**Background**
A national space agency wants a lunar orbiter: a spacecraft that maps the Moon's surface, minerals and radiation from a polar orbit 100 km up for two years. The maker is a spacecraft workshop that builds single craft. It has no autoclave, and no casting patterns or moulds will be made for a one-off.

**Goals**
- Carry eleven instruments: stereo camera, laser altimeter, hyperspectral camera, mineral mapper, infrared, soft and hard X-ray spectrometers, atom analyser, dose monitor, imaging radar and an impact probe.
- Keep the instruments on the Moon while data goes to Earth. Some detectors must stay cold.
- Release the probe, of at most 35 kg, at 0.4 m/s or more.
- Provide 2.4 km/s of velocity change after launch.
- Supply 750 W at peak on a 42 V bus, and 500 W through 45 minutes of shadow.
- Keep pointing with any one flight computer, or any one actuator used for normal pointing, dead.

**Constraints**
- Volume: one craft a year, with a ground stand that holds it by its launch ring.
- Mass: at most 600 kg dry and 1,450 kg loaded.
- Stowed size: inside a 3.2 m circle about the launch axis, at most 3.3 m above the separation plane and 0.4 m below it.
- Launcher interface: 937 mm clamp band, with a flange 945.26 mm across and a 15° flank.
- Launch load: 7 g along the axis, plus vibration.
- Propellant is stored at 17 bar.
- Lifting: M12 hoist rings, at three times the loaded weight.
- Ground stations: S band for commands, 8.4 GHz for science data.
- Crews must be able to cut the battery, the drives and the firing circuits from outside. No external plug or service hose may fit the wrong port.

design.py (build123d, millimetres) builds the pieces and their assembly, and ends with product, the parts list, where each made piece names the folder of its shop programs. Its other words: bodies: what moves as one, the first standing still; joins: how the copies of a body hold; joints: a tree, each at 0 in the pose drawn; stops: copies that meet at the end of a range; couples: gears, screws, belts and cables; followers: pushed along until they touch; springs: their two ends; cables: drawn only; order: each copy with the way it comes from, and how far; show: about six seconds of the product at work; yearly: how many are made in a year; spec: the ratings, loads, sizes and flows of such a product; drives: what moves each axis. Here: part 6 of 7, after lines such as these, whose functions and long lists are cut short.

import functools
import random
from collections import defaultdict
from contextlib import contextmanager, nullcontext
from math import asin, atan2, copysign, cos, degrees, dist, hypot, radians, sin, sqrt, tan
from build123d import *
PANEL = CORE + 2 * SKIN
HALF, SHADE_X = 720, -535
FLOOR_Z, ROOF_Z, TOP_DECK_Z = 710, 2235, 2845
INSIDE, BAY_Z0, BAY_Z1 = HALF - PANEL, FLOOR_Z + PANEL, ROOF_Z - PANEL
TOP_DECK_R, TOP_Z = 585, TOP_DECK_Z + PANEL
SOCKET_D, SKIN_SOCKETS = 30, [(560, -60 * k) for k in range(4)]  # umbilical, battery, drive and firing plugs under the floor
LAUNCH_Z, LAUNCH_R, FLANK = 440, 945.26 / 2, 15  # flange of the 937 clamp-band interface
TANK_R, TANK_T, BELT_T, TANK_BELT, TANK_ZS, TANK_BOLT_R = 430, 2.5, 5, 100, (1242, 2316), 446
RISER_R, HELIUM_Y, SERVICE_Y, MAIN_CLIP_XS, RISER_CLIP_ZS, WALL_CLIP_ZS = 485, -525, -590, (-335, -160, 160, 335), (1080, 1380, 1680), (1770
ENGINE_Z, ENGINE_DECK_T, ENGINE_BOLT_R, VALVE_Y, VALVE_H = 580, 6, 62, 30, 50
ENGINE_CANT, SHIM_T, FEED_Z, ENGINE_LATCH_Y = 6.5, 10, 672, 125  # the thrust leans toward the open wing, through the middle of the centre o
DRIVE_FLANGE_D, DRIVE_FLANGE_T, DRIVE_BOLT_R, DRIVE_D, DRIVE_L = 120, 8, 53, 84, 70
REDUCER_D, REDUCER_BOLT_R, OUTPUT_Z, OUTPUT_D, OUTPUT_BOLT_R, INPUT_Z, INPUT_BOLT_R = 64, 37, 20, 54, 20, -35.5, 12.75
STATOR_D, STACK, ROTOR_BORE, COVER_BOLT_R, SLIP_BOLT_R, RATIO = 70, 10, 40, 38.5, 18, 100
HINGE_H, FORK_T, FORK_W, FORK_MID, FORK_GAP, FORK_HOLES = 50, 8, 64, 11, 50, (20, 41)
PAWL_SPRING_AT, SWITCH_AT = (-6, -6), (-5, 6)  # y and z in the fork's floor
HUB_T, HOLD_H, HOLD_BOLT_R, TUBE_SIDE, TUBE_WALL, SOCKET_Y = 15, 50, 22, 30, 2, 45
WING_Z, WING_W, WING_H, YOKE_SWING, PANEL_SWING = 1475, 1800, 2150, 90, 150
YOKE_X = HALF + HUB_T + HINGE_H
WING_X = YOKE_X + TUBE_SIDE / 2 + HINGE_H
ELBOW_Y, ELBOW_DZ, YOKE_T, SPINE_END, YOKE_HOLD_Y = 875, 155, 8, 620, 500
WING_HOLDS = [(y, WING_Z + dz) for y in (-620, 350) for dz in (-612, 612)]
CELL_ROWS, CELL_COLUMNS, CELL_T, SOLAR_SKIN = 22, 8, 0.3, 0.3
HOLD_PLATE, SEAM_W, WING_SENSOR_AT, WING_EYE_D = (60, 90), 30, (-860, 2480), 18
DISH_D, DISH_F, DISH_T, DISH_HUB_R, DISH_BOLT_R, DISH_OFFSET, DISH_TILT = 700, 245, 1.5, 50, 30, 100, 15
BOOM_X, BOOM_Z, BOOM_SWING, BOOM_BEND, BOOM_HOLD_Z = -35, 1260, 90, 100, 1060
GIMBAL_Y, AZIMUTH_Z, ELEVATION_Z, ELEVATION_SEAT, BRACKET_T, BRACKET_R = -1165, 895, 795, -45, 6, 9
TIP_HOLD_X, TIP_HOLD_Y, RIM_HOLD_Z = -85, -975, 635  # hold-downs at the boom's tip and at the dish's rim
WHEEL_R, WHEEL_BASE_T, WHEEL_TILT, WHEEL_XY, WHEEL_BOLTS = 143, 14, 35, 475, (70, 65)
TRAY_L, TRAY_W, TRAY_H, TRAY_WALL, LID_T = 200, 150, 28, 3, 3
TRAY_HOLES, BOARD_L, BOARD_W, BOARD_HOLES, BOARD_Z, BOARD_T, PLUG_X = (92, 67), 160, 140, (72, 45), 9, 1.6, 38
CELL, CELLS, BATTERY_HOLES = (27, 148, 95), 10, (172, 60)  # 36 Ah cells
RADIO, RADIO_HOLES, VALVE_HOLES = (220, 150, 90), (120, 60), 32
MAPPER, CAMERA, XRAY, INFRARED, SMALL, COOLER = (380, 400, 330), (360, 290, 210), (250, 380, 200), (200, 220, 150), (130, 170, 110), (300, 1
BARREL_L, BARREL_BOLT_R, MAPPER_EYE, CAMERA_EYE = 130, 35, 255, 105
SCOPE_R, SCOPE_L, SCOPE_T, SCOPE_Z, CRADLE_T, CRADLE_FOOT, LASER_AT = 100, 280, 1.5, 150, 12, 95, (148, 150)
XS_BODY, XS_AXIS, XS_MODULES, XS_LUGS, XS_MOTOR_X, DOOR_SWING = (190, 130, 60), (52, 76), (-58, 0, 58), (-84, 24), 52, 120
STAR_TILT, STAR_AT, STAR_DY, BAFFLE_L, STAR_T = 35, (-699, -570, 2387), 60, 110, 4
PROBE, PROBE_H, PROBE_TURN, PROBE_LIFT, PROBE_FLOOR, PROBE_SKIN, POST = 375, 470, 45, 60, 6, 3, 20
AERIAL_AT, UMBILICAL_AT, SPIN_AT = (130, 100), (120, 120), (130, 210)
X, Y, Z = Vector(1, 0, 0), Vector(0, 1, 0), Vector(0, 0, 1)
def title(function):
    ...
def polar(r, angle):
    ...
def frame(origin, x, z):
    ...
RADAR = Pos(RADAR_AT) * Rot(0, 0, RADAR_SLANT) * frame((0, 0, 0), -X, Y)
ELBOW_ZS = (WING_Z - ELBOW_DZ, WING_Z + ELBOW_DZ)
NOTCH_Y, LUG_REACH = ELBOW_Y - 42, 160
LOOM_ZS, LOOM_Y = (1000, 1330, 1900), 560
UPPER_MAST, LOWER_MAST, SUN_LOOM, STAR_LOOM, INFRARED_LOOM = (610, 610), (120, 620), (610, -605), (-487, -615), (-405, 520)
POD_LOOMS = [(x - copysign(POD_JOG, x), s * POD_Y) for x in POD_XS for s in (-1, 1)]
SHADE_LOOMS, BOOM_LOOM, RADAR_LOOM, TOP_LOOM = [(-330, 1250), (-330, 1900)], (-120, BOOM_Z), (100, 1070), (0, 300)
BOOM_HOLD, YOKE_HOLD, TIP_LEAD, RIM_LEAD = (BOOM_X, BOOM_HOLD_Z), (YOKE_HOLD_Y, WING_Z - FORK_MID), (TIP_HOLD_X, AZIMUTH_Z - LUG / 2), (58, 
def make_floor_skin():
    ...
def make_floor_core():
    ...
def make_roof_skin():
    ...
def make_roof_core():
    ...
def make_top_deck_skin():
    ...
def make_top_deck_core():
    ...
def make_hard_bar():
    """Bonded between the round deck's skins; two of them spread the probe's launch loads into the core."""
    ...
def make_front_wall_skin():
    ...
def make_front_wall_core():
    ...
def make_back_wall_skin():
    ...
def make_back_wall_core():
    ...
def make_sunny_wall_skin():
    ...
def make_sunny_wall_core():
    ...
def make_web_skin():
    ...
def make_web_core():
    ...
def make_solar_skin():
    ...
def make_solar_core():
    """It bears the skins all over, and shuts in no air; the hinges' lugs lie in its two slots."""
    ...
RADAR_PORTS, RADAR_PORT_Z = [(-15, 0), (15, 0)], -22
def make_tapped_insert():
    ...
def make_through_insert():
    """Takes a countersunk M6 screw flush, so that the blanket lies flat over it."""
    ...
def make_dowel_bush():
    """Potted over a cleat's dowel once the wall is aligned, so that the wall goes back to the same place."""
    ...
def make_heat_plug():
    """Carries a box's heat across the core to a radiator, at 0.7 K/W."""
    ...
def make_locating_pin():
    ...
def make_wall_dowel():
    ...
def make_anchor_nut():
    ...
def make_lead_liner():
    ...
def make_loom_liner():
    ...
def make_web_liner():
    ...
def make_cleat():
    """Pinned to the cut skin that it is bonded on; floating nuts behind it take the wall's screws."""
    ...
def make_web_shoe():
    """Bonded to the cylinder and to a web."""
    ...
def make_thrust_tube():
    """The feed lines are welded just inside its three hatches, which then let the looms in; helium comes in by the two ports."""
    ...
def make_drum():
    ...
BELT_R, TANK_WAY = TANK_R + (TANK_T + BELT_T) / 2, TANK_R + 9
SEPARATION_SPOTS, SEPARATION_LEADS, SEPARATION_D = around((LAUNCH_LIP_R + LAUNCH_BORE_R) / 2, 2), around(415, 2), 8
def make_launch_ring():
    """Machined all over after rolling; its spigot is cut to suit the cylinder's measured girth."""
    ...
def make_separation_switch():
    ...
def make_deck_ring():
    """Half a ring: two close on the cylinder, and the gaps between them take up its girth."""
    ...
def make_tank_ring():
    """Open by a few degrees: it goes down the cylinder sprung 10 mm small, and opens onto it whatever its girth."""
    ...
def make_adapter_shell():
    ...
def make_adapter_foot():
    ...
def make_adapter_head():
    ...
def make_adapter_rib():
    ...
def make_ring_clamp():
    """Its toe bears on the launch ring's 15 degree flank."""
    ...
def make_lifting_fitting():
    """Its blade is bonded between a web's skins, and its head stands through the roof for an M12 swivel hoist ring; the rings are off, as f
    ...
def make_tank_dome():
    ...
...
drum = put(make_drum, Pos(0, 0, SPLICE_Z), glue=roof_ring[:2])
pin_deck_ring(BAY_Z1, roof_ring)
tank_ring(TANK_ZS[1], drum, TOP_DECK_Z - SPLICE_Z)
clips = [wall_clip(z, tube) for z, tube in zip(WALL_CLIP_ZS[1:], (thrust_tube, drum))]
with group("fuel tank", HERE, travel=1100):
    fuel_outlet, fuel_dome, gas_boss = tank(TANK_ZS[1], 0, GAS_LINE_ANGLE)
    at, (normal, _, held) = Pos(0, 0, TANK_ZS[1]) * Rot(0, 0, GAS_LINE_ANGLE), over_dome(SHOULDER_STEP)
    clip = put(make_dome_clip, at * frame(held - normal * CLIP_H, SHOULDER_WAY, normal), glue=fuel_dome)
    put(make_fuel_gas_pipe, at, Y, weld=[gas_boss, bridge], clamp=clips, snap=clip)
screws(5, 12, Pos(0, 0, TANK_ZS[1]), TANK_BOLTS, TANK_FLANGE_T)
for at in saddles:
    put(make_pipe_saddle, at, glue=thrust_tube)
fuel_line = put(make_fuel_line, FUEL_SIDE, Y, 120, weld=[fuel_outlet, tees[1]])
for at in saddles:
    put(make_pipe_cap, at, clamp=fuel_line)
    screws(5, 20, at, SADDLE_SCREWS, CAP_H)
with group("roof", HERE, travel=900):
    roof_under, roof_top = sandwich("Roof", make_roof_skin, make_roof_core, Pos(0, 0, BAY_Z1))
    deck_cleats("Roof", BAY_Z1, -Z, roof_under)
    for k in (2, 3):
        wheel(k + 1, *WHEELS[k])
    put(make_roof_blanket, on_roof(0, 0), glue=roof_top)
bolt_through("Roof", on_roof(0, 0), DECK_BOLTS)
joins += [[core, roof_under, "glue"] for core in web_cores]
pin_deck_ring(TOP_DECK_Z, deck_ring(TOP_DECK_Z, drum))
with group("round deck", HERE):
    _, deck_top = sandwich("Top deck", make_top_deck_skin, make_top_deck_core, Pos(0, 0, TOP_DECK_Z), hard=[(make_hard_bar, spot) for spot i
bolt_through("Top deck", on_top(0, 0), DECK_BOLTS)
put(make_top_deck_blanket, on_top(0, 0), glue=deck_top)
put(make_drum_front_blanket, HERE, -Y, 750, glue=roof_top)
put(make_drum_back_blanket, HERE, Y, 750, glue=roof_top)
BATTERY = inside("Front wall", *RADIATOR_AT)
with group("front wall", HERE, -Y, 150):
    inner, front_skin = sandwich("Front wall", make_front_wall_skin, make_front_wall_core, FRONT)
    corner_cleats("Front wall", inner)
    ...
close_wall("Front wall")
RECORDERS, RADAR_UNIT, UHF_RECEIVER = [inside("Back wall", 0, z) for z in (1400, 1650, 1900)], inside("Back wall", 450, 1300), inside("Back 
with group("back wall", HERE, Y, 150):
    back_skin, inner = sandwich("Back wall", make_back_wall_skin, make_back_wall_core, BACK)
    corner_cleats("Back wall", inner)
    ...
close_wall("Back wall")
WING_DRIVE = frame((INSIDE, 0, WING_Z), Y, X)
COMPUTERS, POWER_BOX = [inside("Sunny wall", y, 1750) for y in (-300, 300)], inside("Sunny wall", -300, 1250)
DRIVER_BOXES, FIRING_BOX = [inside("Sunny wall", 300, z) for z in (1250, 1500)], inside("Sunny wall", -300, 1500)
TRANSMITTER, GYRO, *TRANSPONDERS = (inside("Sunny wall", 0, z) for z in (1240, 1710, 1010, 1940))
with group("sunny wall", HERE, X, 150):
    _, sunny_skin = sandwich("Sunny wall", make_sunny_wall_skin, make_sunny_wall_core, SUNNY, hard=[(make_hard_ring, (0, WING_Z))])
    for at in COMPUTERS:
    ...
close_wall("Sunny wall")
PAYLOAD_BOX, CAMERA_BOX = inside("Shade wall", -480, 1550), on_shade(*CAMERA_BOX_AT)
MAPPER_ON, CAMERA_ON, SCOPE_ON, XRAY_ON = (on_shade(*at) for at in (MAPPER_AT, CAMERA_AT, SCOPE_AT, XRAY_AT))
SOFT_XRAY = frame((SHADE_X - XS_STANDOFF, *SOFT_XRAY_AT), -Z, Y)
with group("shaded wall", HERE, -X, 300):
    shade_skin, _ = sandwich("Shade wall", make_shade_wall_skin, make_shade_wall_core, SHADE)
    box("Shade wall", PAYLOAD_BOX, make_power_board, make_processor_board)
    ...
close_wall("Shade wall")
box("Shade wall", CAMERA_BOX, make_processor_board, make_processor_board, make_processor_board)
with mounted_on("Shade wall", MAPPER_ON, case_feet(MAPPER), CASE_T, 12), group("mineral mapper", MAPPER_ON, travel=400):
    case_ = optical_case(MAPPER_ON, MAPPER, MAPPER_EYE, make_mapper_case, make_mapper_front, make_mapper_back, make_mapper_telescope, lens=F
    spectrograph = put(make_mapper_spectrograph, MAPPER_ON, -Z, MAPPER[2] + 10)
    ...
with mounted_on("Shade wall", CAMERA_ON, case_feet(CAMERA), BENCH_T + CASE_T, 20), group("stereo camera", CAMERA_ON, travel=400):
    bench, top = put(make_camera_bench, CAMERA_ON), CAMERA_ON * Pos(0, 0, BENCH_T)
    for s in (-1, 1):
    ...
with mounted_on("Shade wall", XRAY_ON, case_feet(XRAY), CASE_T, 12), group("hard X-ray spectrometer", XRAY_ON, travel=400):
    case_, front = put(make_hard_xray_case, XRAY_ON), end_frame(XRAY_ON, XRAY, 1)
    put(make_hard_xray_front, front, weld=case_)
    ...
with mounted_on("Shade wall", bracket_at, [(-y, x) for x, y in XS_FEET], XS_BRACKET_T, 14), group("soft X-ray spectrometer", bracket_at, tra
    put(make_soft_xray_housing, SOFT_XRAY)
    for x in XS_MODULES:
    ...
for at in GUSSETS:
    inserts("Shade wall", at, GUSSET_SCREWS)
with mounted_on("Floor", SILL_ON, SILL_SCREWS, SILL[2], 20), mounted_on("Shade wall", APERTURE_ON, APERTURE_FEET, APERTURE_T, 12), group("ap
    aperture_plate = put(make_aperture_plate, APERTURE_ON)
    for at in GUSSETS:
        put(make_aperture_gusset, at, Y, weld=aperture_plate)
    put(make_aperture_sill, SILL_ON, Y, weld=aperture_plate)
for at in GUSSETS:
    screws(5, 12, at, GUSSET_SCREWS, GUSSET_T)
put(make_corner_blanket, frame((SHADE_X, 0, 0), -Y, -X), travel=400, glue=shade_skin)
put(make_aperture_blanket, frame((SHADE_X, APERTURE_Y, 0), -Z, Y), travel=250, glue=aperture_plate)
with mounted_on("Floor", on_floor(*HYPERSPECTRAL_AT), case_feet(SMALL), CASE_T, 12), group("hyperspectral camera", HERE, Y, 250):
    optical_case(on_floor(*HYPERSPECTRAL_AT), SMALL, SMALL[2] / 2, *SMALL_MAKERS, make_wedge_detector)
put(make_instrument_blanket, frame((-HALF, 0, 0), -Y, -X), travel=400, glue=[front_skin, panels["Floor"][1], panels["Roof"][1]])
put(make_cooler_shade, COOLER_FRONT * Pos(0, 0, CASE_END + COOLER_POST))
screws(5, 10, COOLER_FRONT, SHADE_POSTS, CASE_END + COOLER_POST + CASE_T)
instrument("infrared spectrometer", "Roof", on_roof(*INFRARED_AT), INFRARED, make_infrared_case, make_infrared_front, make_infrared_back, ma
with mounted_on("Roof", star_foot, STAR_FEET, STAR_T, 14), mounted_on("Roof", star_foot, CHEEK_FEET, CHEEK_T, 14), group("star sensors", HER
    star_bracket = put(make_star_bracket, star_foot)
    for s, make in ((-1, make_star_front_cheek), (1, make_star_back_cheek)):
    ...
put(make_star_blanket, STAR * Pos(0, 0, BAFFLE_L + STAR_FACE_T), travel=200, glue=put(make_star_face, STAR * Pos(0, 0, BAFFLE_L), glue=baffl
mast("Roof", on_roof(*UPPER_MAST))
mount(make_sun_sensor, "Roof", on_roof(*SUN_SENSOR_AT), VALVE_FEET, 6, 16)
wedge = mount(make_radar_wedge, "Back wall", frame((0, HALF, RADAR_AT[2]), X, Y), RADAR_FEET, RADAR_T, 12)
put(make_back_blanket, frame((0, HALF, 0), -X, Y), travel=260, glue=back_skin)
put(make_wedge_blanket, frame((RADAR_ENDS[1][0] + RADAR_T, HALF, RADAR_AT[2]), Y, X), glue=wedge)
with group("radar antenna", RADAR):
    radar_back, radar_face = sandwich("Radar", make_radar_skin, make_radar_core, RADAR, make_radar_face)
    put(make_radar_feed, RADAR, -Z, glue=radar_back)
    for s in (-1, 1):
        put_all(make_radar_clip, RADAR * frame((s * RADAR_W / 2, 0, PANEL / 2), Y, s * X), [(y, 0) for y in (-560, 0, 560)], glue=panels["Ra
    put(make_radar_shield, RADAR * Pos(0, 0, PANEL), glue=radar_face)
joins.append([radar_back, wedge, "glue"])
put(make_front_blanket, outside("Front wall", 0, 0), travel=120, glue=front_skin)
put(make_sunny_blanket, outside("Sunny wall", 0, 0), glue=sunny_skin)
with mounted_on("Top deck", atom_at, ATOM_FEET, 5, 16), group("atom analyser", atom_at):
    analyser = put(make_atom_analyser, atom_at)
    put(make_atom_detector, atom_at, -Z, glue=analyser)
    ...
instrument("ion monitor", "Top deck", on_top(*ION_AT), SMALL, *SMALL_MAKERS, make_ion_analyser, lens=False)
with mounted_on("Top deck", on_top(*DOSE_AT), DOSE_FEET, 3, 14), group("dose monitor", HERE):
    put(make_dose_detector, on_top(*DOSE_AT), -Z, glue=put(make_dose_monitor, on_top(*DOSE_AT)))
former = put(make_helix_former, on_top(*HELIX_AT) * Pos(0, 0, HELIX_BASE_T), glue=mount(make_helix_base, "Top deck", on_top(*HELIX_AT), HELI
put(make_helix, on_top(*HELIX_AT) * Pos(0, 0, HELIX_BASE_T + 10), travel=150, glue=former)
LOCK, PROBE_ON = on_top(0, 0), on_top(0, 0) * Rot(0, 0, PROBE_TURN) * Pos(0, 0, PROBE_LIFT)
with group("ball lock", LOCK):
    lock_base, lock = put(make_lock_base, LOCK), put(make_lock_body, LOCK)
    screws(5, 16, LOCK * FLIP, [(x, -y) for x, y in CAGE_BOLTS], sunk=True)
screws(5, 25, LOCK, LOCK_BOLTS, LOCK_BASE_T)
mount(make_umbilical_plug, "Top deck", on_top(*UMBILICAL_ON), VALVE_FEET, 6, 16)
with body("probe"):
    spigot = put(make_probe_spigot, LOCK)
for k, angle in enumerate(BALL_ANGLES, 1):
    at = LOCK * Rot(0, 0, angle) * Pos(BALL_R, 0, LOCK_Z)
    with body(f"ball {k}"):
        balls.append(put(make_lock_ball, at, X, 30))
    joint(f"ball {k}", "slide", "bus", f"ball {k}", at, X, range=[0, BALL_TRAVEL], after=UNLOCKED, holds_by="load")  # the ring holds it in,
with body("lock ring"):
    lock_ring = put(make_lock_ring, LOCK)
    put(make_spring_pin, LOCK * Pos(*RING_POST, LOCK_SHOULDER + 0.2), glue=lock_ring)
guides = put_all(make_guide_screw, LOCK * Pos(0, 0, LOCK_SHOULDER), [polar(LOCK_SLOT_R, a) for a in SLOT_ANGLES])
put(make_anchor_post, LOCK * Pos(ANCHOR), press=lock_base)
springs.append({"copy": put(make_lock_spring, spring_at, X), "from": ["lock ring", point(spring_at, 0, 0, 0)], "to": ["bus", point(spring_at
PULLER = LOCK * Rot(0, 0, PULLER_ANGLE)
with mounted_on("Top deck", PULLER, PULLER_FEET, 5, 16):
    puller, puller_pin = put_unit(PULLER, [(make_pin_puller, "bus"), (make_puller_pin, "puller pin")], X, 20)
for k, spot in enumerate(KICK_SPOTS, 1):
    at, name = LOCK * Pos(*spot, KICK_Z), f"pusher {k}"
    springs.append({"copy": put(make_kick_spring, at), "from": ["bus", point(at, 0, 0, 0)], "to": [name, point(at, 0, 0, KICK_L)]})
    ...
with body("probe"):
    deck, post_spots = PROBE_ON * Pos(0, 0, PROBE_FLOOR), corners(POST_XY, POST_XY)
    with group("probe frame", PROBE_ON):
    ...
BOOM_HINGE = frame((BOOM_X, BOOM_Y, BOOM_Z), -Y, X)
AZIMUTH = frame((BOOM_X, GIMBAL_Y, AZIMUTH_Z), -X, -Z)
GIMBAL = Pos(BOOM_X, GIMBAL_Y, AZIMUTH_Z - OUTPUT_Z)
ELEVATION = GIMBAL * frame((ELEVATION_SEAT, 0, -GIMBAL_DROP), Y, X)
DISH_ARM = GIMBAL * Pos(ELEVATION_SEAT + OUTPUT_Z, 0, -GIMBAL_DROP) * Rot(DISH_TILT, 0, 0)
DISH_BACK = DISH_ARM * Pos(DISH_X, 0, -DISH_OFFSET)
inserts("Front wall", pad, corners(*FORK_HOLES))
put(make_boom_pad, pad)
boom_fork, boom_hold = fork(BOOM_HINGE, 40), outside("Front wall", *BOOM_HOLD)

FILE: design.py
boom_catch = hold_down("Front wall", boom_hold, "boom")
trestle, rim_hold = frame((TIP_HOLD_X, -HALF, BOOM_LOW), Z, -Y), frame((0, -HALF, RIM_HOLD_Z), X, -Y)
tip_hold = trestle * Pos(0, 0, TRESTLE_H)
mount(make_trestle_stay, "Front wall", trestle, STAY_FEET, BRACKET_T, 16)
mount(make_boom_trestle, "Front wall", trestle, TRESTLE_FEET, BRACKET_T, 16)
hold_on_bracket(tip_hold, "boom", 20)
mount(make_dish_rest, "Floor", under_floor(0, -HALF), REST_FEET, BRACKET_T, 16)
hold_on_bracket(rim_hold, "dish", 12)
with body("boom"):
    with group("dish boom", HERE, -Y, 150):
        boom = put(make_boom, Pos(BOOM_X, 0, 0))
        put(make_boom_lug, frame((TIP_HOLD_X, TIP_HOLD_Y - HOLD_H, BOOM_LOW), X, -Y), -X, weld=boom)
        put(make_crush_sleeve, boom_hold * Pos(0, 0, HOLD_H), glue=boom)
        boom_knuckle = knuckle(make_root_lug, BOOM_HINGE, "bus", glue=boom)
        put(make_azimuth_seat, AZIMUTH, -Y, glue=boom)
        with group("azimuth drive", HERE):
            actuator("azimuth", AZIMUTH, "boom", "gimbal", range=[-180, 180], after={"boom hinge": BOOM_SWING})
        screws(5, 20, AZIMUTH * FLIP, DRIVE_BOLTS, DRIVE_FLANGE_T)
        with body("gimbal"):
            put(make_azimuth_bracket, GIMBAL, -Z)
            screws(4, 14, GIMBAL * FLIP, OUTPUT_BOLTS, BRACKET_T)
            with group("elevation drive", HERE, -X):  # in line with the boom, the controller keeps the dish clear of it
                actuator("elevation", ELEVATION, "gimbal", "dish", DISH_TILT, range=[-90 - DISH_TILT, 90 - DISH_TILT], after={"boom hinge": BOOM_SWING, "azimuth": 90})
            screws(5, 14, ELEVATION * FLIP, DRIVE_BOLTS, DRIVE_FLANGE_T)
        with body("dish"):
            with group("dish", DISH_ARM, X, 30):
                bowl = DISH_BACK * Pos(0, 0, -DISH_T) * FLIP
                arm = put(make_dish_bracket, DISH_ARM)
                reflector = put(make_dish, bowl)
                put(make_dish_tab, HERE, -Z, glue=reflector)
                for seat in TAB_SEATS:
                    screws(4, 10, bowl * seat * FLIP, [(0, 0)], DISH_T)
                with group("feed", bowl):
                    feed = put(make_feed, bowl)
                    put(make_feed_launcher, bowl, -Z, glue=feed)
                screws(5, 12, bowl, DISH_BOLTS, 5)
                put(make_splash_plate, bowl * Pos(0, 0, FEED_L - 3), glue=put(make_feed_window, bowl * Pos(0, 0, FEED_L - 45), glue=feed))
                put(make_dish_blanket, DISH_BACK, travel=280, glue=arm)
            screws(4, 14, DISH_ARM * frame((0, 0, 0), Y, X), OUTPUT_BOLTS, BRACKET_T)
    pin_hinge("boom hinge", BOOM_HINGE, "bus", "boom", BOOM_SWING, boom_fork, boom_knuckle)
    for at in (boom_hold, tip_hold):
        tighten(at * Pos(0, 0, HOLD_H + TUBE_SIDE))
with body("dish"):
    tighten(rim_hold * Pos(0, 0, HOLD_H + TUBE_SIDE))
joint("boom hinge", "hinge", "bus", "boom", BOOM_HINGE, -Z, range=[0, BOOM_SWING], holds_by=boom_catch)

# ---- wing
YOKE_HINGE, SOLAR = Pos(YOKE_X, 0, WING_Z - FORK_MID), frame((WING_X - PANEL / 2, 0, 0), Y, X)
PANEL_HINGES = [Pos(WING_X, ELBOW_Y, z + FORK_MID) * FLIP for z in ELBOW_ZS]
with body("wing root"):
    put(make_wing_hub, WING_DRIVE * Pos(0, 0, OUTPUT_Z))
    screws(4, 22, WING_DRIVE, OUTPUT_BOLTS, OUTPUT_Z + HUB_H - 6)
    yoke_fork = fork(YOKE_HINGE, 20)
yoke_hold = outside("Sunny wall", *YOKE_HOLD)
yoke_catch = hold_down("Sunny wall", yoke_hold, "yoke")
panel_catches = [hold_down("Sunny wall", outside("Sunny wall", *at), "panel", post=True) for at in WING_HOLDS]
with body("yoke"):
    with group("yoke", HERE, X, 100):
        spine = put(make_yoke_spine, YOKE_HINGE)
        put(make_crush_sleeve, yoke_hold * Pos(0, 0, HOLD_H), glue=spine)
        yoke_knuckle = knuckle(make_root_lug, YOKE_HINGE, "wing root", glue=spine)
        put(make_yoke_frame, frame((YOKE_X + TUBE_SIDE / 2, 0, WING_Z), Y, X), glue=spine)
        panel_forks = [fork(at, 16) for at in PANEL_HINGES]
    pin_hinge("yoke hinge", YOKE_HINGE, "wing root", "yoke", YOKE_SWING, yoke_fork, yoke_knuckle)
    tighten(yoke_hold * Pos(0, 0, HOLD_H + TUBE_SIDE))
with body("panel"):
    face = SOLAR * Pos(0, 0, PANEL)
    with group("solar panel", HERE, X, 100):
        skins = sandwich("Solar", make_solar_skin, make_solar_core, SOLAR, skin=SOLAR_SKIN)
        inserts("Solar", face, WING_HOLDS, make_through_insert)
        panel_knuckles = [knuckle(make_panel_lug, at, "yoke", glue=skins) for at in PANEL_HINGES]
        for half in (HERE, FLIP):
            step([copy(title(make_solar_cells), face * Pos(0, WING_Z, CELL_T / 2) * half)], face, Z, 10)
            joins.append([bodies["panel"][-1], skins[1], "glue"])
        put(make_seam_ribbon, face * Pos(0, WING_Z), glue=skins[1])
        put(make_wing_sun_sensor, SOLAR * Pos(WING_SENSOR_AT) * FLIP, glue=skins[0])
    for at, fork_parts, knuckle_parts in zip(PANEL_HINGES, panel_forks, panel_knuckles):
        pin_hinge("panel hinge", at, "yoke", "panel", PANEL_SWING, fork_parts, knuckle_parts, path=[[0, 0, -73], [40, 0, 0]])
    for at in WING_HOLDS:
        tighten(face * Pos(at), make_hold_down_plate)
joint("panel hinge", "hinge", "yoke", "panel", Pos(WING_X, ELBOW_Y, WING_Z), Z, range=[0, PANEL_SWING], holds_by=panel_catches[0])
joint("yoke hinge", "hinge", "wing root", "yoke", YOKE_HINGE, -Z, range=[0, YOKE_SWING], after={"panel hinge": PANEL_SWING}, holds_by=yoke_catch)

# ---------------------------------------------------------------- harness
# Raw bus, 30 to 42 V: the panel's two halves (375 W, 9 A each) come through the wing drive's slip rings to the power box's two
#   boards, whose own comparators shunt them from 41 V (4.1 V a cell). The battery (36 Ah, 30 A fuse) joins through its plug
#   under the floor; the umbilical beside it charges it on the ground. Each power board has a 20 A fuse.
# Each power board gives four fused 28 V outlets of 3 A, and two raw outlets of 10 A. The power box's 28 V outlets: transmitter
#   (2.1 A); each transponder (0.9 A) with a computer; gyro package (1.1 A); recorders; and three for the heaters (1.3 A each:
#   tanks, battery, thruster valves, and tape on the lines), which have their own thermostats. The payload box feeds the instruments.
# Each of the four driver boards has a raw outlet (4.8 A at most), so that a braking wheel charges the battery. Behind its drive
#   relay: one stepper (1 A a coil, 0.4 A from the bus) with its encoder, or the door motor, and one wheel motor (a full bridge and
#   a shunt to each of its three open windings, 2.9 A at most; 2.4 A from the bus) with its Hall sensors. Behind its valve relay, which
#   either computer closes, and a 28 V converter of 3 A: four valve lines (eight thrusters and two engine valves at 0.5 A; the
#   engine's and the thrusters' latch valves at 1 A, fuel and oxidiser together, on one line to open and one to shut).
# Firing box: ten lines (8 V, 4.7 A for 10 ms, one at a time) for eight separation nuts, the pin puller and the helium start valve.
#   Its supply runs from the battery through its own plug; its relay needs the separation switches and a computer's command,
#   and its controller then switches both leads. A like board in the probe fires the spin motors and the braking motor: its relay
#   needs both of the probe's own switches, its lines pass the arming socket, and the safe-and-arm unit is turned over the umbilical.
# Computers: either can fly the craft. Their 15-way sockets are linked, and both lie on every data pair (RS-485) and, by open drains,
#   on the valve and firing commands. Upper boards: driver and firing boards, gyro package, star sensors (each fed by one computer),
#   radios, recorders, payload and the roof's sun sensor. Lower boards: the wing's sun sensor and the hinges' four latch switches.
#   Only the pairs of a processor board's 25-way socket are terminated, so that none has more than the two computers' terminations.
# Wing drive's slip rings: eight ways for the panel, five for its sun sensor, four for three latch switches, and one spare.
# There is no stop button: the plugs under the floor cut the battery, the drives and valves, and the firing lines.
# Every panel, box and blanket is strapped to the cylinder, and the battery's minus to one point of it
cables = []
LANE, (LOW, MID) = 545, LOOM_ZS[:2]
COAX, UNTIED = "black plastic", "untied"


def loom(d, *way, finish="white plastic"):
    """The corners of a cable's way; a body's name says what the corners after it are tied to. Across a hinge it bows toward an untied corner."""
    carrier, marks, through = "bus", [], []
    for mark in way:
        if isinstance(mark, str):
            carrier = mark
        else:
            marks.append((carrier, Vector(mark)))
    for k, (carrier, corner) in enumerate(marks):
        for s in (-1, 1):
            if carrier != UNTIED and 0 <= k + s < len(marks):
                run = marks[k + s][1] - corner
                lead = min(4 * d, 0.48 * run.length) if 0 < k < len(marks) - 1 else 0
                through.append([carrier, point(HERE, corner + run.normalized() * lead), heading(HERE, run.normalized() * s)])
    cables.append({"d": d, "finish": finish, "through": through})


def via(at, *corners_):
    return [point(at, *corner) for corner in corners_]


def plug(at, tray=0, side=1, lead=70):
    """Out of a tray's socket."""
    z = tray * TRAY_H + BOARD_Z + 8
    return via(at, (side * PLUG_X, -TRAY_W / 2 + 2, z), (side * PLUG_X, -TRAY_W / 2 - lead, z))


def radio_plug(at, side=1):
    return via(at, (side * 50, -RADIO[1] / 2 - 6, 46), (side * 50, -RADIO[1] / 2 - 60, 46))


def jumper(at, first, second, lead=45):
    """Between two sockets (tray, side) of one box."""
    loom(4, *plug(at, *first, lead), *plug(at, *second, lead)[::-1])


def across(side, z, x):
    """From the sunny bay through the front (-1) or back (1) webs as far as x."""
    return [(LANE, side * 380, z), (330, side * LOOM_Y, z), (x, side * LOOM_Y, z)]


FEED, DRIVE = [*plug(POWER_BOX, 1), (LANE, -338, 1105)], [*plug(DRIVER_BOXES[0], 1), (LANE, 262, 1105)]
SENSES, REPORTS = ([[*plug(at, tray, 1), (LANE, at.position.Y - PLUG_X, 1605)] for at in COMPUTERS] for tray in (1, 0))
SCIENCE = plug(PAYLOAD_BOX, 1, 1)
FIRE, PAYLOAD_FEED = [*plug(FIRING_BOX, 0, 1, 45), (LANE, -338, 1380)], plug(PAYLOAD_BOX, 0, 1)
UMBILICAL, BATTERY_PLUG, DRIVE_PLUG, FIRING_PLUG = ([(x, y, BAY_Z0 + 8), (x, y, 1075)] for x, y in SKIN_SOCKETS)
SLIP_END, TUBE_END = SLIP_Z - 40, ENCODER_Z + 9


def to_computers(d, *way, sockets=SENSES):
    """A loom that forks to both computers."""
    for socket_ in sockets:
        loom(d, *way, "bus", *socket_[::-1])


# Wing and battery. The looms cross the yoke's and the panel's hinge along their axes, and only twist there
HUB_WAY = ["wing root", *via(WING_DRIVE, (0, 0, TUBE_END), (0, 0, 35), (70, 0, 35), (62, 70, 55))]
YOKE_WAY = [*HUB_WAY, (YOKE_X, 0, 1545), "yoke", *[(YOKE_X, y, 1645) for y in (0, 70)], (YOKE_X - 5, 160, 1483), (YOKE_X - 5, 600, 1483), (YOKE_X - 5, 720, 1483), (815, 740, 1545)]
PANEL_BACK = WING_X - PANEL / 2 - 3
CELLS_FORK, CELLS_EDGE = (880, 862, 1522), (WING_X + PANEL / 2 + 3, NOTCH_Y - 12)
loom(5, *YOKE_WAY, (815, ELBOW_Y, 1587), (WING_X, ELBOW_Y, 1587), "panel", (WING_X, ELBOW_Y, CELLS_FORK[2]), CELLS_FORK, (*CELLS_EDGE, WING_Z + 70))
loom(5, "panel", CELLS_FORK, (*CELLS_FORK[:2], WING_Z - 70), (*CELLS_EDGE, WING_Z - 70))
loom(2, *YOKE_WAY, (815, ELBOW_Y, 1570), (WING_X, ELBOW_Y, 1570), "panel", (WING_X, ELBOW_Y, 1522), (PANEL_BACK, ELBOW_Y, 1522), (PANEL_BACK, 700, 1522),
     (PANEL_BACK, WING_SENSOR_AT[0] + 80, WING_SENSOR_AT[1]), (PANEL_BACK - 5, WING_SENSOR_AT[0] + 15, WING_SENSOR_AT[1]))
loom(8, *via(WING_DRIVE, (0, 0, SLIP_END), (0, 0, SLIP_END - 50)), (529, -262, 1105), *plug(POWER_BOX, 0, -1)[::-1])
to_computers(4, *via(WING_DRIVE, (0, 0, SLIP_END), (0, 0, SLIP_END - 50)), sockets=REPORTS)
MINUS, PLUS = (via(BATTERY, *[(s * (CELLS_L - CELL_PITCH) / 2, TERMINAL_Y, z) for z in (BATTERY_FLOOR + CELL[2] + TERMINAL_H, 160 + 10 * s)]) for s in (-1, 1))
loom(6, *MINUS, (600, -430, 1070), *plug(POWER_BOX, 1, -1, 105)[::-1], finish=COAX)
for socket_ in (BATTERY_PLUG, FIRING_PLUG):
    loom(6, *PLUS, (socket_[1][0], -430, socket_[1][2]), *socket_[::-1], finish="red plastic")
loom(6, *BATTERY_PLUG, *plug(POWER_BOX, 1, -1, 105)[::-1], finish="red plastic")
loom(8, *UMBILICAL, (LANE, -240, 1075), *plug(POWER_BOX, 0, -1, 105)[::-1])
loom(5, *FIRING_PLUG, (LANE - 20, -262, 1380), *plug(FIRING_BOX, 0, -1, 45)[::-1])
for (x, y), (lead, _) in zip(SEPARATION_SPOTS, SEPARATION_LEADS):
    loom(3, (x, y, LAUNCH_Z + 32), (x, y, LAUNCH_Z + 60), (lead, y, LAUNCH_Z + 90), (lead, y, 720), (lead / 2, -340, 800), (copysign(35, lead), -420, 925), (copysign(35, lead), -500, 925), *across(-1, LOW + 12, 150)[::-1],
         (LANE - 20, -262, 1380), *plug(FIRING_BOX, 0, -1, 45)[::-1])

jumper(POWER_BOX, (0, -1), (1, -1))
loom(6, *plug(POWER_BOX, 1, -1, 90), (LANE, -262, 1085), *across(-1, MID, -330), *plug(PAYLOAD_BOX, 0, -1)[::-1])

# 28 V rail and data bus
for at, first, second in [*[(at, (0, -1), (1, -1)) for at in COMPUTERS], (PAYLOAD_BOX, (0, 1), (1, -1)), (PAYLOAD_BOX, (0, 1), (1, 1)), (CAMERA_BOX, (0, -1), (1, -1)), (CAMERA_BOX, (1, -1), (2, -1))]:
    jumper(at, first, second)

loom(4, *plug(COMPUTERS[0], 1, -1), *[(LANE + 20, at.position.Y + PLUG_X, 1605) for at in COMPUTERS], *plug(COMPUTERS[1], 1, -1)[::-1])
DRIVERS = [(at, tray) for at in DRIVER_BOXES for tray in (0, 1)]
for k, (at, tray) in enumerate(DRIVERS):
    inlet = [(LANE + 20, 338, at.position.Z - 145), *plug(at, tray, -1)[::-1]]
    loom(6, *plug(POWER_BOX, k % 2), (LANE + 20, -338, 1105), *inlet)
    loom(3, *DRIVE_PLUG, *inlet)
    to_computers(3, *inlet[::-1])
    if k != 1:
        loom(8, *plug(at, tray), (LANE, 262, at.position.Z - 145), *([DRIVE[-1]] if k > 1 else []))
to_computers(3, *plug(FIRING_BOX, 0, -1, 45), (LANE - 20, -262, 1380))
for at in COMPUTERS:
    loom(6, *FEED, (LANE, at.position.Y + 38, 1605), *plug(at, 0, -1)[::-1])
for at in (TRANSMITTER, GYRO, *TRANSPONDERS):
    inlet = [(LANE, -50, at.position.Z - 135), *radio_plug(at)[::-1]]
    loom(6, *FEED, *inlet)
    to_computers(3, *inlet[::-1])
for at in RECORDERS:
    inlet = [*across(1, MID, 120), (-38, 600, at.position.Z - 145), *plug(at, 0, -1)[::-1]]
    loom(6, *FEED, *inlet)
    to_computers(3, *inlet[::-1])
to_computers(4, *plug(PAYLOAD_BOX, 1, -1), *across(-1, MID + 15, -330)[::-1])

# Heaters
loom(3, *FEED, (LANE, -420, 1290), point(BATTERY, -120, BATTERY_Y + 20, BATTERY_H / 2), point(BATTERY, -110, BATTERY_Y, BATTERY_H / 2))
for z in TANK_ZS:
    for s in (-1, 1):
        way = [(s * 300, 330, 1850), (s * 445, 0, 1850)] if z < GAS_Z else [(10, 447, 1990), (10, 447, z + 30), *[(*polar(439, 90 - s * a), z + 60) for a in range(0, 91, 15)]]
        loom(3, *FEED, *across(1, MID - 15, 180), (45, 520, 1600), (45, 520, 1850), (45, 420, 1850), *way, (s * 445, 0, z + 24), (s * BELT_R, 0, z + 24))

# Drives
loom(5, *DRIVE, (LANE, 0, WING_Z - 27), point(WING_DRIVE, *LEAD_HOLE, STATOR_Z - STACK - 4))
for (panel, at), driver in zip(WHEELS, DRIVERS):
    loom(3, *via(at * RAMP_SEAT * Pos(0, 0, WHEEL_BASE_T), (*WHEEL_PLUG, 3), (*WHEEL_PLUG, WHEEL_LEAD_Z), (0, 34, WHEEL_LEAD_Z), (0, 29, WHEEL_STATOR_Z - 4)))  # the three windings and the Hall sensors
    way = via(at * RAMP_SEAT, (*WHEEL_PLUG, -12), (*WHEEL_PLUG, -45)) + via(at, (-24, 165, 52), (-24, 165, 300))
    loom(6, *way, (LANE - 15, copysign(390, way[-1][1]), way[-1][2]), (LANE - 15, copysign(300, way[-1][1]), driver[0].position.Z - 145), *plug(*driver)[::-1])
BOOM_WAY = [*across(-1, MID, -60), (BOOM_LOOM[0], -620, BOOM_Z), (BOOM_LOOM[0], -HALF, BOOM_Z), UNTIED, (BOOM_LOOM[0], -830, BOOM_Z), "boom", (-80, -830, 1180), (BOOM_X, -830, 1120), (BOOM_X, -830, 950), (BOOM_X, -885, 905), (BOOM_X, -1050, 905), (-58, -1090, 1050)]
loom(5, *DRIVE, *BOOM_WAY, *via(AZIMUTH, (*LEAD_HOLE, -150), (*LEAD_HOLE, STATOR_Z - STACK - 4)))
loom(5, *DRIVE, *BOOM_WAY, *via(AZIMUTH, (7, 0, -165), (7, 0, SLIP_END)))  # on through the slip rings to the elevation motor and its encoder
loom(6, *radio_plug(TRANSMITTER, -1), (LANE, 50, 1105), *BOOM_WAY, *via(AZIMUTH, (0, 0, -165), (0, 0, SLIP_END)), finish=COAX)
GIMBAL_WAY = ["gimbal", *via(AZIMUTH, (0, 0, TUBE_END), (0, 0, 44), (0, -85, 44)), point(ELEVATION, -85, 40, -60)]
loom(4, *GIMBAL_WAY, *via(ELEVATION, (-40, -27, -115), (*LEAD_HOLE, -115), (*LEAD_HOLE, STATOR_Z - STACK - 4)))
loom(5, *GIMBAL_WAY, *via(ELEVATION, (-45, 0, -145), (0, 0, -145), (0, 0, SLIP_END)), finish=COAX)
loom(5, "dish", point(ELEVATION, 0, 0, TUBE_END), *via(DISH_ARM, (DISH_X, 0, 0), (DISH_X, 0, 14 - DISH_OFFSET - DISH_T)), finish=COAX)


def switch_lead(at):
    """Out of a hinge's fork."""
    return via(at, *[(FORK_FLOOR - FORK_T / 2, y, SWITCH_AT[1]) for y in (SWITCH_AT[0] + SWITCH_D / 2, 42)], (-38, 54, SWITCH_AT[1]))


loom(2, *HUB_WAY[:-1], point(WING_DRIVE, 70, 0, 55), *switch_lead(YOKE_HINGE)[::-1])
for at, way in zip(PANEL_HINGES, (YOKE_WAY[:-1], YOKE_WAY)):
    loom(2, *way, *switch_lead(at)[::-1])
loom(2, *switch_lead(BOOM_HINGE), (BOOM_LOOM[0], -760, BOOM_Z), *BOOM_WAY[3::-1], *REPORTS[0][::-1])
loom(2, *BOOM_WAY[3::-1], *REPORTS[1][::-1])  # spliced inside the wall, to the second computer

# Release devices and valves
for y, z in (*WING_HOLDS, YOKE_HOLD):
    loom(3, *FIRE, (LANE + 10, copysign(340, y), min(max(z, 1040), 1900)), (672, y, min(max(z, 1040), 1900)), *([(672, y, z)] if not 1040 < z < 1900 else []), (HALF + (POST_H if z != YOKE_HOLD[1] else 0), y, z))
loom(3, *FIRE, *across(-1, LOW, 60), (BOOM_X, -620, BOOM_HOLD_Z), (BOOM_X, -HALF, BOOM_HOLD_Z))
loom(3, *FIRE, *across(-1, LOW, 60), (TIP_HOLD_X, -660, LOW), (TIP_HOLD_X, -660, BOOM_LOW), (TIP_HOLD_X, TIP_HOLD_Y, BOOM_LOW))
loom(3, *FIRE, *across(-1, LOW, 170), (RIM_LEAD[0], RIM_LEAD[1], LOW), (*RIM_LEAD, RIM_HOLD_Z), (0, -680, RIM_HOLD_Z), (0, -HALF, RIM_HOLD_Z))
TO_SUNNY = [[(-300, -LOOM_Y, LOW), *across(-1, LOW, 0)[::-1]], [(-300, LOOM_Y, LOW), *across(1, LOW, 0)[::-1]], across(-1, LOW, 0)[:1], across(1, LOW, 0)[:1]]
for pod, (x, y), wires in zip(PODS, POD_LOOMS, TO_SUNNY):
    way = [(x + copysign(12, x), y, z) for z in (680, LOW)]
    for seat in THRUSTER_SEATS:
        coil = [*via(pod * POD_CROWN * seat * Pos(0, 0, THRUSTER_TOP), (0, 18, 26), (0, 36, 26), (0, 36, 190)), *way, *wires]
        loom(3, *coil, *DRIVE[::-1])
        loom(2, *coil, *FEED[::-1])  # its heater, and the tape on its lines
HATCH_WAY = [(-35, -420, 850), (-35, -490, 850), *across(-1, LOW + 12, 150)[::-1]]
for s, side in zip((-1, 1), SIDES):
    loom(4, *via(side, (BRANCH_X - 22, LATCH_Y, 800), (BRANCH_X - 45, LATCH_Y, 800), (BRANCH_X - 45, LATCH_Y, LOW + 12)), *across(s, LOW + 12, 190)[::-1], *DRIVE[::-1])
    for start in (via(ENGINE, (-16, s * VALVE_Y, 35), (-70, s * VALVE_Y, 35)), [(x, s * ENGINE_LATCH_Y, 640) for x in (-22, -70)]):
        loom(3, *start, (-70, -300, 700), *HATCH_WAY, *DRIVE[::-1])
loom(3, (-16, HELIUM_Y - 15, 780), (-40, -560, 780), (-40, -560, LOW + 12), *across(-1, LOW + 12, 190)[::-1], *FIRE[::-1])

# Sensors and antennas
for s in (-1, 1):
    to_computers(4, *via(STAR, (0, s * STAR_DY, -BARREL_L - 14), (0, s * STAR_DY, -BARREL_L - 30)), (*STAR_LOOM, 2258), (*STAR_LOOM, 2100), (-330, -LOOM_Y, MID + 15), *across(-1, MID + 15, 0)[::-1])
to_computers(3, (SUN_SENSOR_AT[0], SUN_SENSOR_AT[1] + 20, ROOF_Z + 20), (*SUN_LOOM, ROOF_Z + 20), (*SUN_LOOM, 1880), (LANE, -420, 1680))
loom(5, *radio_plug(TRANSPONDERS[1], -1), (LANE, 50, 1805), (LANE, 420, 1850), (*UPPER_MAST, 1900), (*UPPER_MAST, ROOF_Z + MAST_H - 10), finish=COAX)
loom(5, *radio_plug(TRANSPONDERS[0], -1), (LANE, 50, 875), *across(1, LOW + 25, 150), *[(LOWER_MAST[0], LOWER_MAST[1] - 8, z) for z in (900, FLOOR_Z - MAST_H + 10)], finish=COAX)

# Instruments
TO_BACK = [*SCIENCE, (-330, -LOOM_Y, MID - 15), *across(-1, MID - 15, 0)[::-1], *across(1, MID - 15, 180)]
LOWER_WAY, UPPER_WAY = ([*SCIENCE, (-430, y, 1405), (-430, y, z), (-600, y, z)] for y, z in SHADE_LOOMS)
for at in (RADAR_UNIT, UHF_RECEIVER):
    for start in (PAYLOAD_FEED, SCIENCE):
        loom(4, *start, *TO_BACK[len(SCIENCE):-2], (500, LOOM_Y, at.position.Z - 135), *radio_plug(at)[::-1])
for dx, (x, y) in zip((-6, 6), RADAR_PORTS):  # one coax to each polarisation
    loom(5, *radio_plug(RADAR_UNIT * Pos(dx, 0, 0), -1), (330, LOOM_Y + dx, LOW + 35), (RADAR_LOOM[0] - dx, LOOM_Y + dx, LOW + 35), *[(RADAR_LOOM[0] - dx, way, RADAR_LOOM[1]) for way in (600, 770)],
         *via(RADAR, (x, y, -80), (x, y, RADAR_PORT_Z)), finish=COAX)
loom(5, *TO_BACK, (-330, LOOM_Y, MID - 15), (*INFRARED_LOOM, 1500), (*INFRARED_LOOM, ROOF_Z + INFRARED[2] / 2 - 45))
loom(6, *UPPER_WAY, *via(MAPPER_ON, (0, -260, 30), (0, -160, 30), (0, -160, MAPPER_EYE), (0, GRATING_BOX[2], MAPPER_EYE)))
SOFT_WAY = [*UPPER_WAY, (-600, -200, 1788), (-600, 340, 1788)]
loom(5, *SOFT_WAY, *via(SOFT_XRAY, (0, 0, -70), (0, 0, XS_BODY[2] - XS_WELL - 6)))
loom(3, *DRIVE, *across(-1, MID, -330), *SOFT_WAY[len(SCIENCE):], *via(SOFT_XRAY, (XS_MOTOR_X + 50, XS_AXIS[0], 0), (XS_MOTOR_X + 50, XS_AXIS[0], XS_AXIS[1] - 11)))
loom(6, *LOWER_WAY, (-550, -300, 1532), *plug(CAMERA_BOX, 0, -1)[::-1])
loom(6, *plug(CAMERA_BOX, 2, 1, 45), (-660, -230, 1608), *via(CAMERA_ON, (0, -345, BENCH_T + CAMERA_EYE), (0, -285, BENCH_T + CAMERA_EYE)))
loom(5, *LOWER_WAY, *via(SCOPE_ON, (LASER_AT[0], -80, LASER_AT[1]), (LASER_AT[0], 20, LASER_AT[1])))
loom(4, *LOWER_WAY, *via(SCOPE_ON, (0, -130, SCOPE_Z), (0, -MIRROR_FLANGE - RECEIVER_L, SCOPE_Z)))
loom(5, *LOWER_WAY, *via(XRAY_ON, (0, -260, 30), (0, -120, 30), (0, -30, GRID_Y), (0, 36, GRID_Y)))
loom(4, *LOWER_WAY, (-630, 40, 752), (-630, 470, 756), *via(on_floor(*HYPERSPECTRAL_AT), (0, -100, 30), (0, -72, 30), (0, -59, 45)))
TOP_WAY = [*TO_BACK, (30, 520, 1600), (30, 520, 1880), (30, 430, 1890), (10, 447, 2010), (10, 447, 2520), (*TOP_LOOM, 2740), (*TOP_LOOM, TOP_Z + 20)]
loom(4, *TOP_WAY, (-290, 90, TOP_Z + 20), (-380, 0, TOP_Z + 20), (ATOM_AT[0] + 40, 0, TOP_Z + 20))
loom(4, *TOP_WAY, (-245, 90, TOP_Z + 20), *via(on_top(*ION_AT), (110, -135, 20), (0, -135, 30), (0, -72, 30), (0, -59, 45)))
loom(3, *TOP_WAY, (250, 100, TOP_Z + 20), *via(on_top(*DOSE_AT), (-110, -60, 20), (0, -60, 20), (0, -30, 9), (0, -12, 9)))
loom(3, *FIRE, *across(1, MID - 15, 180), *TOP_WAY[len(TO_BACK):], (-220, 100, TOP_Z + 20), *via(PULLER, (PULLER_R + 90, 0, 20), (PULLER_R + 50, 0, 20)))
loom(4, *radio_plug(UHF_RECEIVER, -1), *across(1, MID + 15, 180)[1:], *TOP_WAY[len(TO_BACK):], point(on_top(*HELIX_AT), HELIX_R + 12, -40, HELIX_BASE_T + 10), point(on_top(*HELIX_AT), HELIX_R, 0, HELIX_BASE_T + 10), finish=COAX)
loom(5, *PAYLOAD_FEED, *TOP_WAY[len(SCIENCE):], (UMBILICAL_ON[0], UMBILICAL_ON[1] + 14, TOP_Z + 20))

# Probe: the radio's battery feeds its trays; the umbilical charges it, talks to its processor and turns its safe-and-arm unit
SHELF_WAY, TRAY_WAY = via(deck, (-50, -30, 310), (-50, -30, 391)), via(deck, (-70, 60, 235))
PROBE_WAY = ["probe", *plug(PROBE_BOX, 1, 1, 50)]
loom(4, "probe", *plug(PROBE_BOX, 0, -1, 50), *SHELF_WAY, *radio_plug(RADIO_ON, -1)[::-1])
loom(3, *PROBE_WAY, *SHELF_WAY, *radio_plug(RADIO_ON, -1)[::-1])
for first, second in (((0, 1), (1, -1)), ((0, 1), (2, -1)), ((1, 1), (2, -1))):
    loom(4, "probe", *plug(PROBE_BOX, *first, 50), *plug(PROBE_BOX, *second, 50)[::-1])
GROUND_WAY = ["probe", *via(deck, (*UMBILICAL_AT, 14 - PROBE_FLOOR), (*UMBILICAL_AT, 200))]
for tray in (0, 1):
    loom(4, *GROUND_WAY, *TRAY_WAY, *plug(PROBE_BOX, tray, -1, 70)[::-1])
loom(3, *GROUND_WAY, *via(IGNITER, (50, 0, 32), (25, 0, 32)))
for x, y in PROBE_SWITCHES:  # in series, in the firing relay's loop
    loom(2, "probe", *via(PROBE_ON, (x, y, 32), (x, y, 190)), *TRAY_WAY, *plug(PROBE_BOX, 2, -1, 70)[::-1])
ARMING_WAY = ["probe", *via(ARMING, (0, 0, -12), (0, 0, -30)), point(deck, 0, 100, 190)]
loom(4, *ARMING_WAY, *TRAY_WAY, *plug(PROBE_BOX, 2, 1, 70)[::-1])
loom(3, *ARMING_WAY, *via(IGNITER, (0, 50, 32), (0, 25, 32)))
for face, way in ((faces[1], [point(deck, 90, 0, 200)]), (faces[3], [])):
    loom(3, *ARMING_WAY, *way, *via(face, (*SPIN_AT, -SPIN_MOTOR_L - 25), (*SPIN_AT, -SPIN_MOTOR_L)))
for at, x in zip(AERIALS, (90, 155)):
    loom(3, "probe", *radio_plug(RADIO_ON), *SHELF_WAY[::-1], *via(deck, (-70, -155, 150), (x, -159, 94)), *via(at, (0, 0, -28), (0, 0, -12)), finish=COAX)
loom(4, *PROBE_WAY, *via(deck, (-70, -90, 175), (*PROBE_EYE, 175), (*PROBE_EYE, BARREL_L + 10)))
loom(4, "probe", *plug(PROBE_BOX, 0, 1, 50), *via(outrigger, (-40, 0, 30), (HEAD_X - 70, 0, 30)))
loom(3, *PROBE_WAY, *via(outrigger, (-40, 0, 30), (HEAD_X - 70, 0, 30)))

if __name__ == "__main__":
    assembly = Compound(children=[
        *[at * make_adapter_foot() for at in places["Adapter foot"]],  # Adapter foot
        *[at * make_adapter_shell() for at in places["Adapter shell"]],  # Adapter shell
        *[at * make_adapter_head() for at in places["Adapter head"]],  # Adapter head
        *[at * make_adapter_rib() for at in places["Adapter rib"]],  # Adapter rib
        *[at * make_launch_ring() for at in places["Launch ring"]],  # Launch ring
        *[at * make_separation_switch() for at in places["Separation switch"]],  # Separation switch
        *[at * make_ring_clamp() for at in places["Ring clamp"]],  # Ring clamp
        *[at * make_screw(8, 35) for at in places["Screw M8x35"]],  # Screw M8x35
        *[at * make_thrust_tube() for at in places["Thrust tube"]],  # Thrust tube
        *[at * make_tank_ring() for at in places["Tank ring"]],  # Tank ring
        *[at * make_locating_pin() for at in places["Locating pin"]],  # Locating pin
        *[at * make_injector() for at in places["Injector"]],  # Injector
        *[at * make_chamber() for at in places["Chamber"]],  # Chamber
        *[at * make_nozzle() for at in places["Nozzle"]],  # Nozzle
        *[at * make_engine_isolator() for at in places["Engine isolator"]],  # Engine isolator
        *[at * make_engine_shim() for at in places["Engine shim"]],  # Engine shim
        *[at * make_engine_deck() for at in places["Engine deck"]],  # Engine deck
        *[at * make_engine_blanket() for at in places["Engine blanket"]],  # Engine blanket
        *[at * make_screw(5, 40) for at in places["Screw M5x40"]],  # Screw M5x40
        *[at * make_propellant_valve() for at in places["Propellant valve"]],  # Propellant valve
        *[at * make_engine_elbow() for at in places["Engine elbow"]],  # Engine elbow
        *[at * make_engine_latch_valve() for at in places["Engine latch valve"]],  # Engine latch valve
        *[at * make_screw(5, 12) for at in places["Screw M5x12"]],  # Screw M5x12
        *[at * make_engine_pipe() for at in places["Engine pipe"]],  # Engine pipe
        *[at * make_pipe_tee() for at in places["Pipe tee"]],  # Pipe tee
        *[at * make_shield_spacer() for at in places["Shield spacer"]],  # Shield spacer
        *[at * make_heat_shield() for at in places["Heat shield"]],  # Heat shield
        *[at * make_screw(4, 45) for at in places["Screw M4x45"]],  # Screw M4x45
        *[at * make_screw(5, 14) for at in places["Screw M5x14"]],  # Screw M5x14
        *[at * make_tank_belt() for at in places["Tank belt"]],  # Tank belt
        *[at * make_tank_dome() for at in places["Tank dome"]],  # Tank dome
        *[at * make_tank_boss() for at in places["Tank boss"]],  # Tank boss
        *[at * make_tank_vane() for at in places["Tank vane"]],  # Tank vane
        *[at * make_tank_trap() for at in places["Tank trap"]],  # Tank trap
        *[at * make_outlet_pipe() for at in places["Outlet pipe"]],  # Outlet pipe
        *[at * make_gas_boss() for at in places["Gas boss"]],  # Gas boss
        *[at * make_tank_flange() for at in places["Tank flange"]],  # Tank flange
        *[at * make_tank_heater() for at in places["Tank heater"]],  # Tank heater
        *[at * make_oxidiser_gas_pipe() for at in places["Oxidiser gas pipe"]],  # Oxidiser gas pipe
        *[at * make_dome_clip() for at in places["Dome clip"]],  # Dome clip
        *[at * make_gas_bridge() for at in places["Gas bridge"]],  # Gas bridge
        *[at * make_wall_clip() for at in places["Wall clip"]],  # Wall clip
        *[at * make_deck_ring() for at in places["Deck ring"]],  # Deck ring
        *[at * make_floor_skin() for at in places["Floor skin"]],  # Floor skin
        *[at * make_floor_core() for at in places["Floor core"]],  # Floor core
        *[at * make_loom_liner() for at in places["Loom liner"]],  # Loom liner
        *[at * make_lead_liner() for at in places["Lead liner"]],  # Lead liner
        *[at * make_cleat() for at in places["Cleat"]],  # Cleat
        *[at * make_anchor_nut() for at in places["Anchor nut"]],  # Anchor nut
        *[at * make_wall_dowel() for at in places["Wall dowel"]],  # Wall dowel
        *[at * make_floor_blanket() for at in places["Floor blanket"]],  # Floor blanket
        *[at * make_ground_socket() for at in places["Ground socket"]],  # Ground socket
        *[at * make_ground_cap() for at in places["Ground cap"]],  # Ground cap
        *[at * make_skin_socket() for at in places["Skin socket"]],  # Skin socket
        *[at * make_safing_plug() for at in places["Safing plug"]],  # Safing plug
        *[at * make_drive_socket() for at in places["Drive socket"]],  # Drive socket
        *[at * make_drive_plug() for at in places["Drive plug"]],  # Drive plug
        *[at * make_firing_socket() for at in places["Firing socket"]],  # Firing socket
        *[at * make_firing_plug() for at in places["Firing plug"]],  # Firing plug
        *[at * make_through_insert() for at in places["Through insert"]],  # Through insert
        *[at * make_countersunk_screw(6, 35) for at in places["Countersunk screw M6x35"]],  # Countersunk screw M6x35
        *[at * make_oxidiser_line() for at in places["Oxidiser line"]],  # Oxidiser line
        *[at * make_branch_pipe() for at in places["Branch pipe"]],  # Branch pipe
        *[at * make_fill_valve() for at in places["Fill valve"]],  # Fill valve
        *[at * make_line_tee() for at in places["Line tee"]],  # Line tee
        *[at * make_tapped_insert() for at in places["Tapped insert"]],  # Tapped insert
        *[at * make_latch_valve() for at in places["Latch valve"]],  # Latch valve
        *[at * make_screw(5, 16) for at in places["Screw M5x16"]],  # Screw M5x16
        *[at * make_fuel_fill_valve() for at in places["Fuel fill valve"]],  # Fuel fill valve
        *[at * make_regulator() for at in places["Regulator"]],  # Regulator
        *[at * make_helium_fill_valve() for at in places["Helium fill valve"]],  # Helium fill valve
        *[at * make_service_pipe() for at in places["Service pipe"]],  # Service pipe
        *[at * make_check_valve() for at in places["Check valve"]],  # Check valve
        *[at * make_short_line() for at in places["Short line"]],  # Short line
        *[at * make_oxidiser_vent_valve() for at in places["Oxidiser vent valve"]],  # Oxidiser vent valve
        *[at * make_line_clip() for at in places["Line clip"]],  # Line clip
        *[at * make_gas_riser() for at in places["Gas riser"]],  # Gas riser
        *[at * make_fuel_vent_valve() for at in places["Fuel vent valve"]],  # Fuel vent valve
        *[at * make_web_shoe() for at in places["Web shoe"]],  # Web shoe
        *[at * make_web_skin() for at in places["Web skin"]],  # Web skin
        *[at * make_web_core() for at in places["Web core"]],  # Web core
        *[at * make_web_liner() for at in places["Web liner"]],  # Web liner
        *[at * make_lifting_fitting() for at in places["Lifting fitting"]],  # Lifting fitting
        *[at * make_helium_bottle() for at in places["Helium bottle"]],  # Helium bottle
        *[at * make_bottle_shelf() for at in places["Bottle shelf"]],  # Bottle shelf
        *[at * make_bottle_nut() for at in places["Bottle nut"]],  # Bottle nut
        *[at * make_bottle_pipe() for at in places["Bottle pipe"]],  # Bottle pipe
        *[at * make_thruster_plate() for at in places["Thruster plate"]],  # Thruster plate
        *[at * make_thruster_leg() for at in places["Thruster leg"]],  # Thruster leg
        *[at * make_thruster_isolator() for at in places["Thruster isolator"]],  # Thruster isolator
        *[at * make_thruster_valve() for at in places["Thruster valve"]],  # Thruster valve
        *[at * make_thruster() for at in places["Thruster"]],  # Thruster
        *[at * make_screw(4, 20) for at in places["Screw M4x20"]],  # Screw M4x20
        *[at * make_thruster_pipe() for at in places["Thruster pipe"]],  # Thruster pipe
        *[at * make_pod_riser() for at in places["Pod riser"]],  # Pod riser
        *[at * make_thruster_blanket() for at in places["Thruster blanket"]],  # Thruster blanket
        *[at * make_floor_clip() for at in places["Floor clip"]],  # Floor clip
        *[at * make_middle_line() for at in places["Middle line"]],  # Middle line
        *[at * make_long_line() for at in places["Long line"]],  # Long line
        *[at * make_crossing_pipe() for at in places["Crossing pipe"]],  # Crossing pipe
        *[at * make_line_elbow() for at in places["Line elbow"]],  # Line elbow
        *[at * make_antenna_mast() for at in places["Antenna mast"]],  # Antenna mast
        *[at * make_s_band_antenna() for at in places["S band antenna"]],  # S band antenna
        *[at * make_wheel_tower() for at in places["Wheel tower"]],  # Wheel tower
        *[at * make_bearing_outer() for at in places["Bearing outer"]],  # Bearing outer
        *[at * make_bearing_inner() for at in places["Bearing inner"]],  # Bearing inner
        *[at * make_bearing_retainer() for at in places["Bearing retainer"]],  # Bearing retainer
        *[at * make_wheel_stator() for at in places["Wheel stator"]],  # Wheel stator
        *[at * make_wheel_spindle() for at in places["Wheel spindle"]],  # Wheel spindle
        *[at * make_wheel_rotor() for at in places["Wheel rotor"]],  # Wheel rotor
        *[at * make_bearing_spacer() for at in places["Bearing spacer"]],  # Bearing spacer
        *[at * make_wave_spring() for at in places["Wave spring"]],  # Wave spring
        *[at * make_spindle_washer() for at in places["Spindle washer"]],  # Spindle washer
        *[at * make_countersunk_screw(5, 16) for at in places["Countersunk screw M5x16"]],  # Countersunk screw M5x16
        *[at * make_wheel_base() for at in places["Wheel base"]],  # Wheel base
        *[at * make_wheel_connector() for at in places["Wheel connector"]],  # Wheel connector
        *[at * make_pinch_off_tube() for at in places["Pinch off tube"]],  # Pinch off tube
        *[at * make_flywheel() for at in places["Flywheel"]],  # Flywheel
        *[at * make_wheel_seal() for at in places["Wheel seal"]],  # Wheel seal
        *[at * make_wheel_cover() for at in places["Wheel cover"]],  # Wheel cover
        *[at * make_cover_ring() for at in places["Cover ring"]],  # Cover ring
        *[at * make_screw(4, 16) for at in places["Screw M4x16"]],  # Screw M4x16
        *[at * make_wheel_bracket() for at in places["Wheel bracket"]],  # Wheel bracket
        *[at * make_drum() for at in places["Drum"]],  # Drum
        *[at * make_fuel_gas_pipe() for at in places["Fuel gas pipe"]],  # Fuel gas pipe
        *[at * make_pipe_saddle() for at in places["Pipe saddle"]],  # Pipe saddle
        *[at * make_fuel_line() for at in places["Fuel line"]],  # Fuel line
        *[at * make_pipe_cap() for at in places["Pipe cap"]],  # Pipe cap
        *[at * make_screw(5, 20) for at in places["Screw M5x20"]],  # Screw M5x20
        *[at * make_roof_skin() for at in places["Roof skin"]],  # Roof skin
        *[at * make_roof_core() for at in places["Roof core"]],  # Roof core
        *[at * make_roof_blanket() for at in places["Roof blanket"]],  # Roof blanket
        *[at * make_top_deck_skin() for at in places["Top deck skin"]],  # Top deck skin
        *[at * make_top_deck_core() for at in places["Top deck core"]],  # Top deck core
        *[at * make_hard_bar() for at in places["Hard bar"]],  # Hard bar
        *[at * make_top_deck_blanket() for at in places["Top deck blanket"]],  # Top deck blanket
        *[at * make_drum_front_blanket() for at in places["Drum front blanket"]],  # Drum front blanket
        *[at * make_drum_back_blanket() for at in places["Drum back blanket"]],  # Drum back blanket
        *[at * make_front_wall_skin() for at in places["Front wall skin"]],  # Front wall skin
        *[at * make_front_wall_core() for at in places["Front wall core"]],  # Front wall core
        *[at * make_radiator() for at in places["Radiator"]],  # Radiator
        *[at * make_heat_plug() for at in places["Heat plug"]],  # Heat plug
        *[at * make_battery_frame() for at in places["Battery frame"]],  # Battery frame
        *[at * make_cell() for at in places["Cell"]],  # Cell
        *[at * make_cell_pad() for at in places["Cell pad"]],  # Cell pad
        *[at * make_cell_presser() for at in places["Cell presser"]],  # Cell presser
        *[at * make_screw(6, 20) for at in places["Screw M6x20"]],  # Screw M6x20
        *[at * make_cell_link() for at in places["Cell link"]],  # Cell link
        *[at * make_battery_fuse() for at in places["Battery fuse"]],  # Battery fuse
        *[at * make_battery_heater() for at in places["Battery heater"]],  # Battery heater
        *[at * make_countersunk_screw(6, 40) for at in places["Countersunk screw M6x40"]],  # Countersunk screw M6x40
        *[at * make_dowel_bush() for at in places["Dowel bush"]],  # Dowel bush
        *[at * make_back_wall_skin() for at in places["Back wall skin"]],  # Back wall skin
        *[at * make_back_wall_core() for at in places["Back wall core"]],  # Back wall core
        *[at * make_tray() for at in places["Tray"]],  # Tray
        *[at * make_processor_board() for at in places["Processor board"]],  # Processor board
        *[at * make_screw(3, 6) for at in places["Screw M3x6"]],  # Screw M3x6
        *[at * make_tray_lid() for at in places["Tray lid"]],  # Tray lid
        *[at * make_radar_unit() for at in places["Radar unit"]],  # Radar unit
        *[at * make_uhf_receiver() for at in places["Uhf receiver"]],  # Uhf receiver
        *[at * make_sunny_wall_skin() for at in places["Sunny wall skin"]],  # Sunny wall skin
        *[at * make_sunny_wall_core() for at in places["Sunny wall core"]],  # Sunny wall core
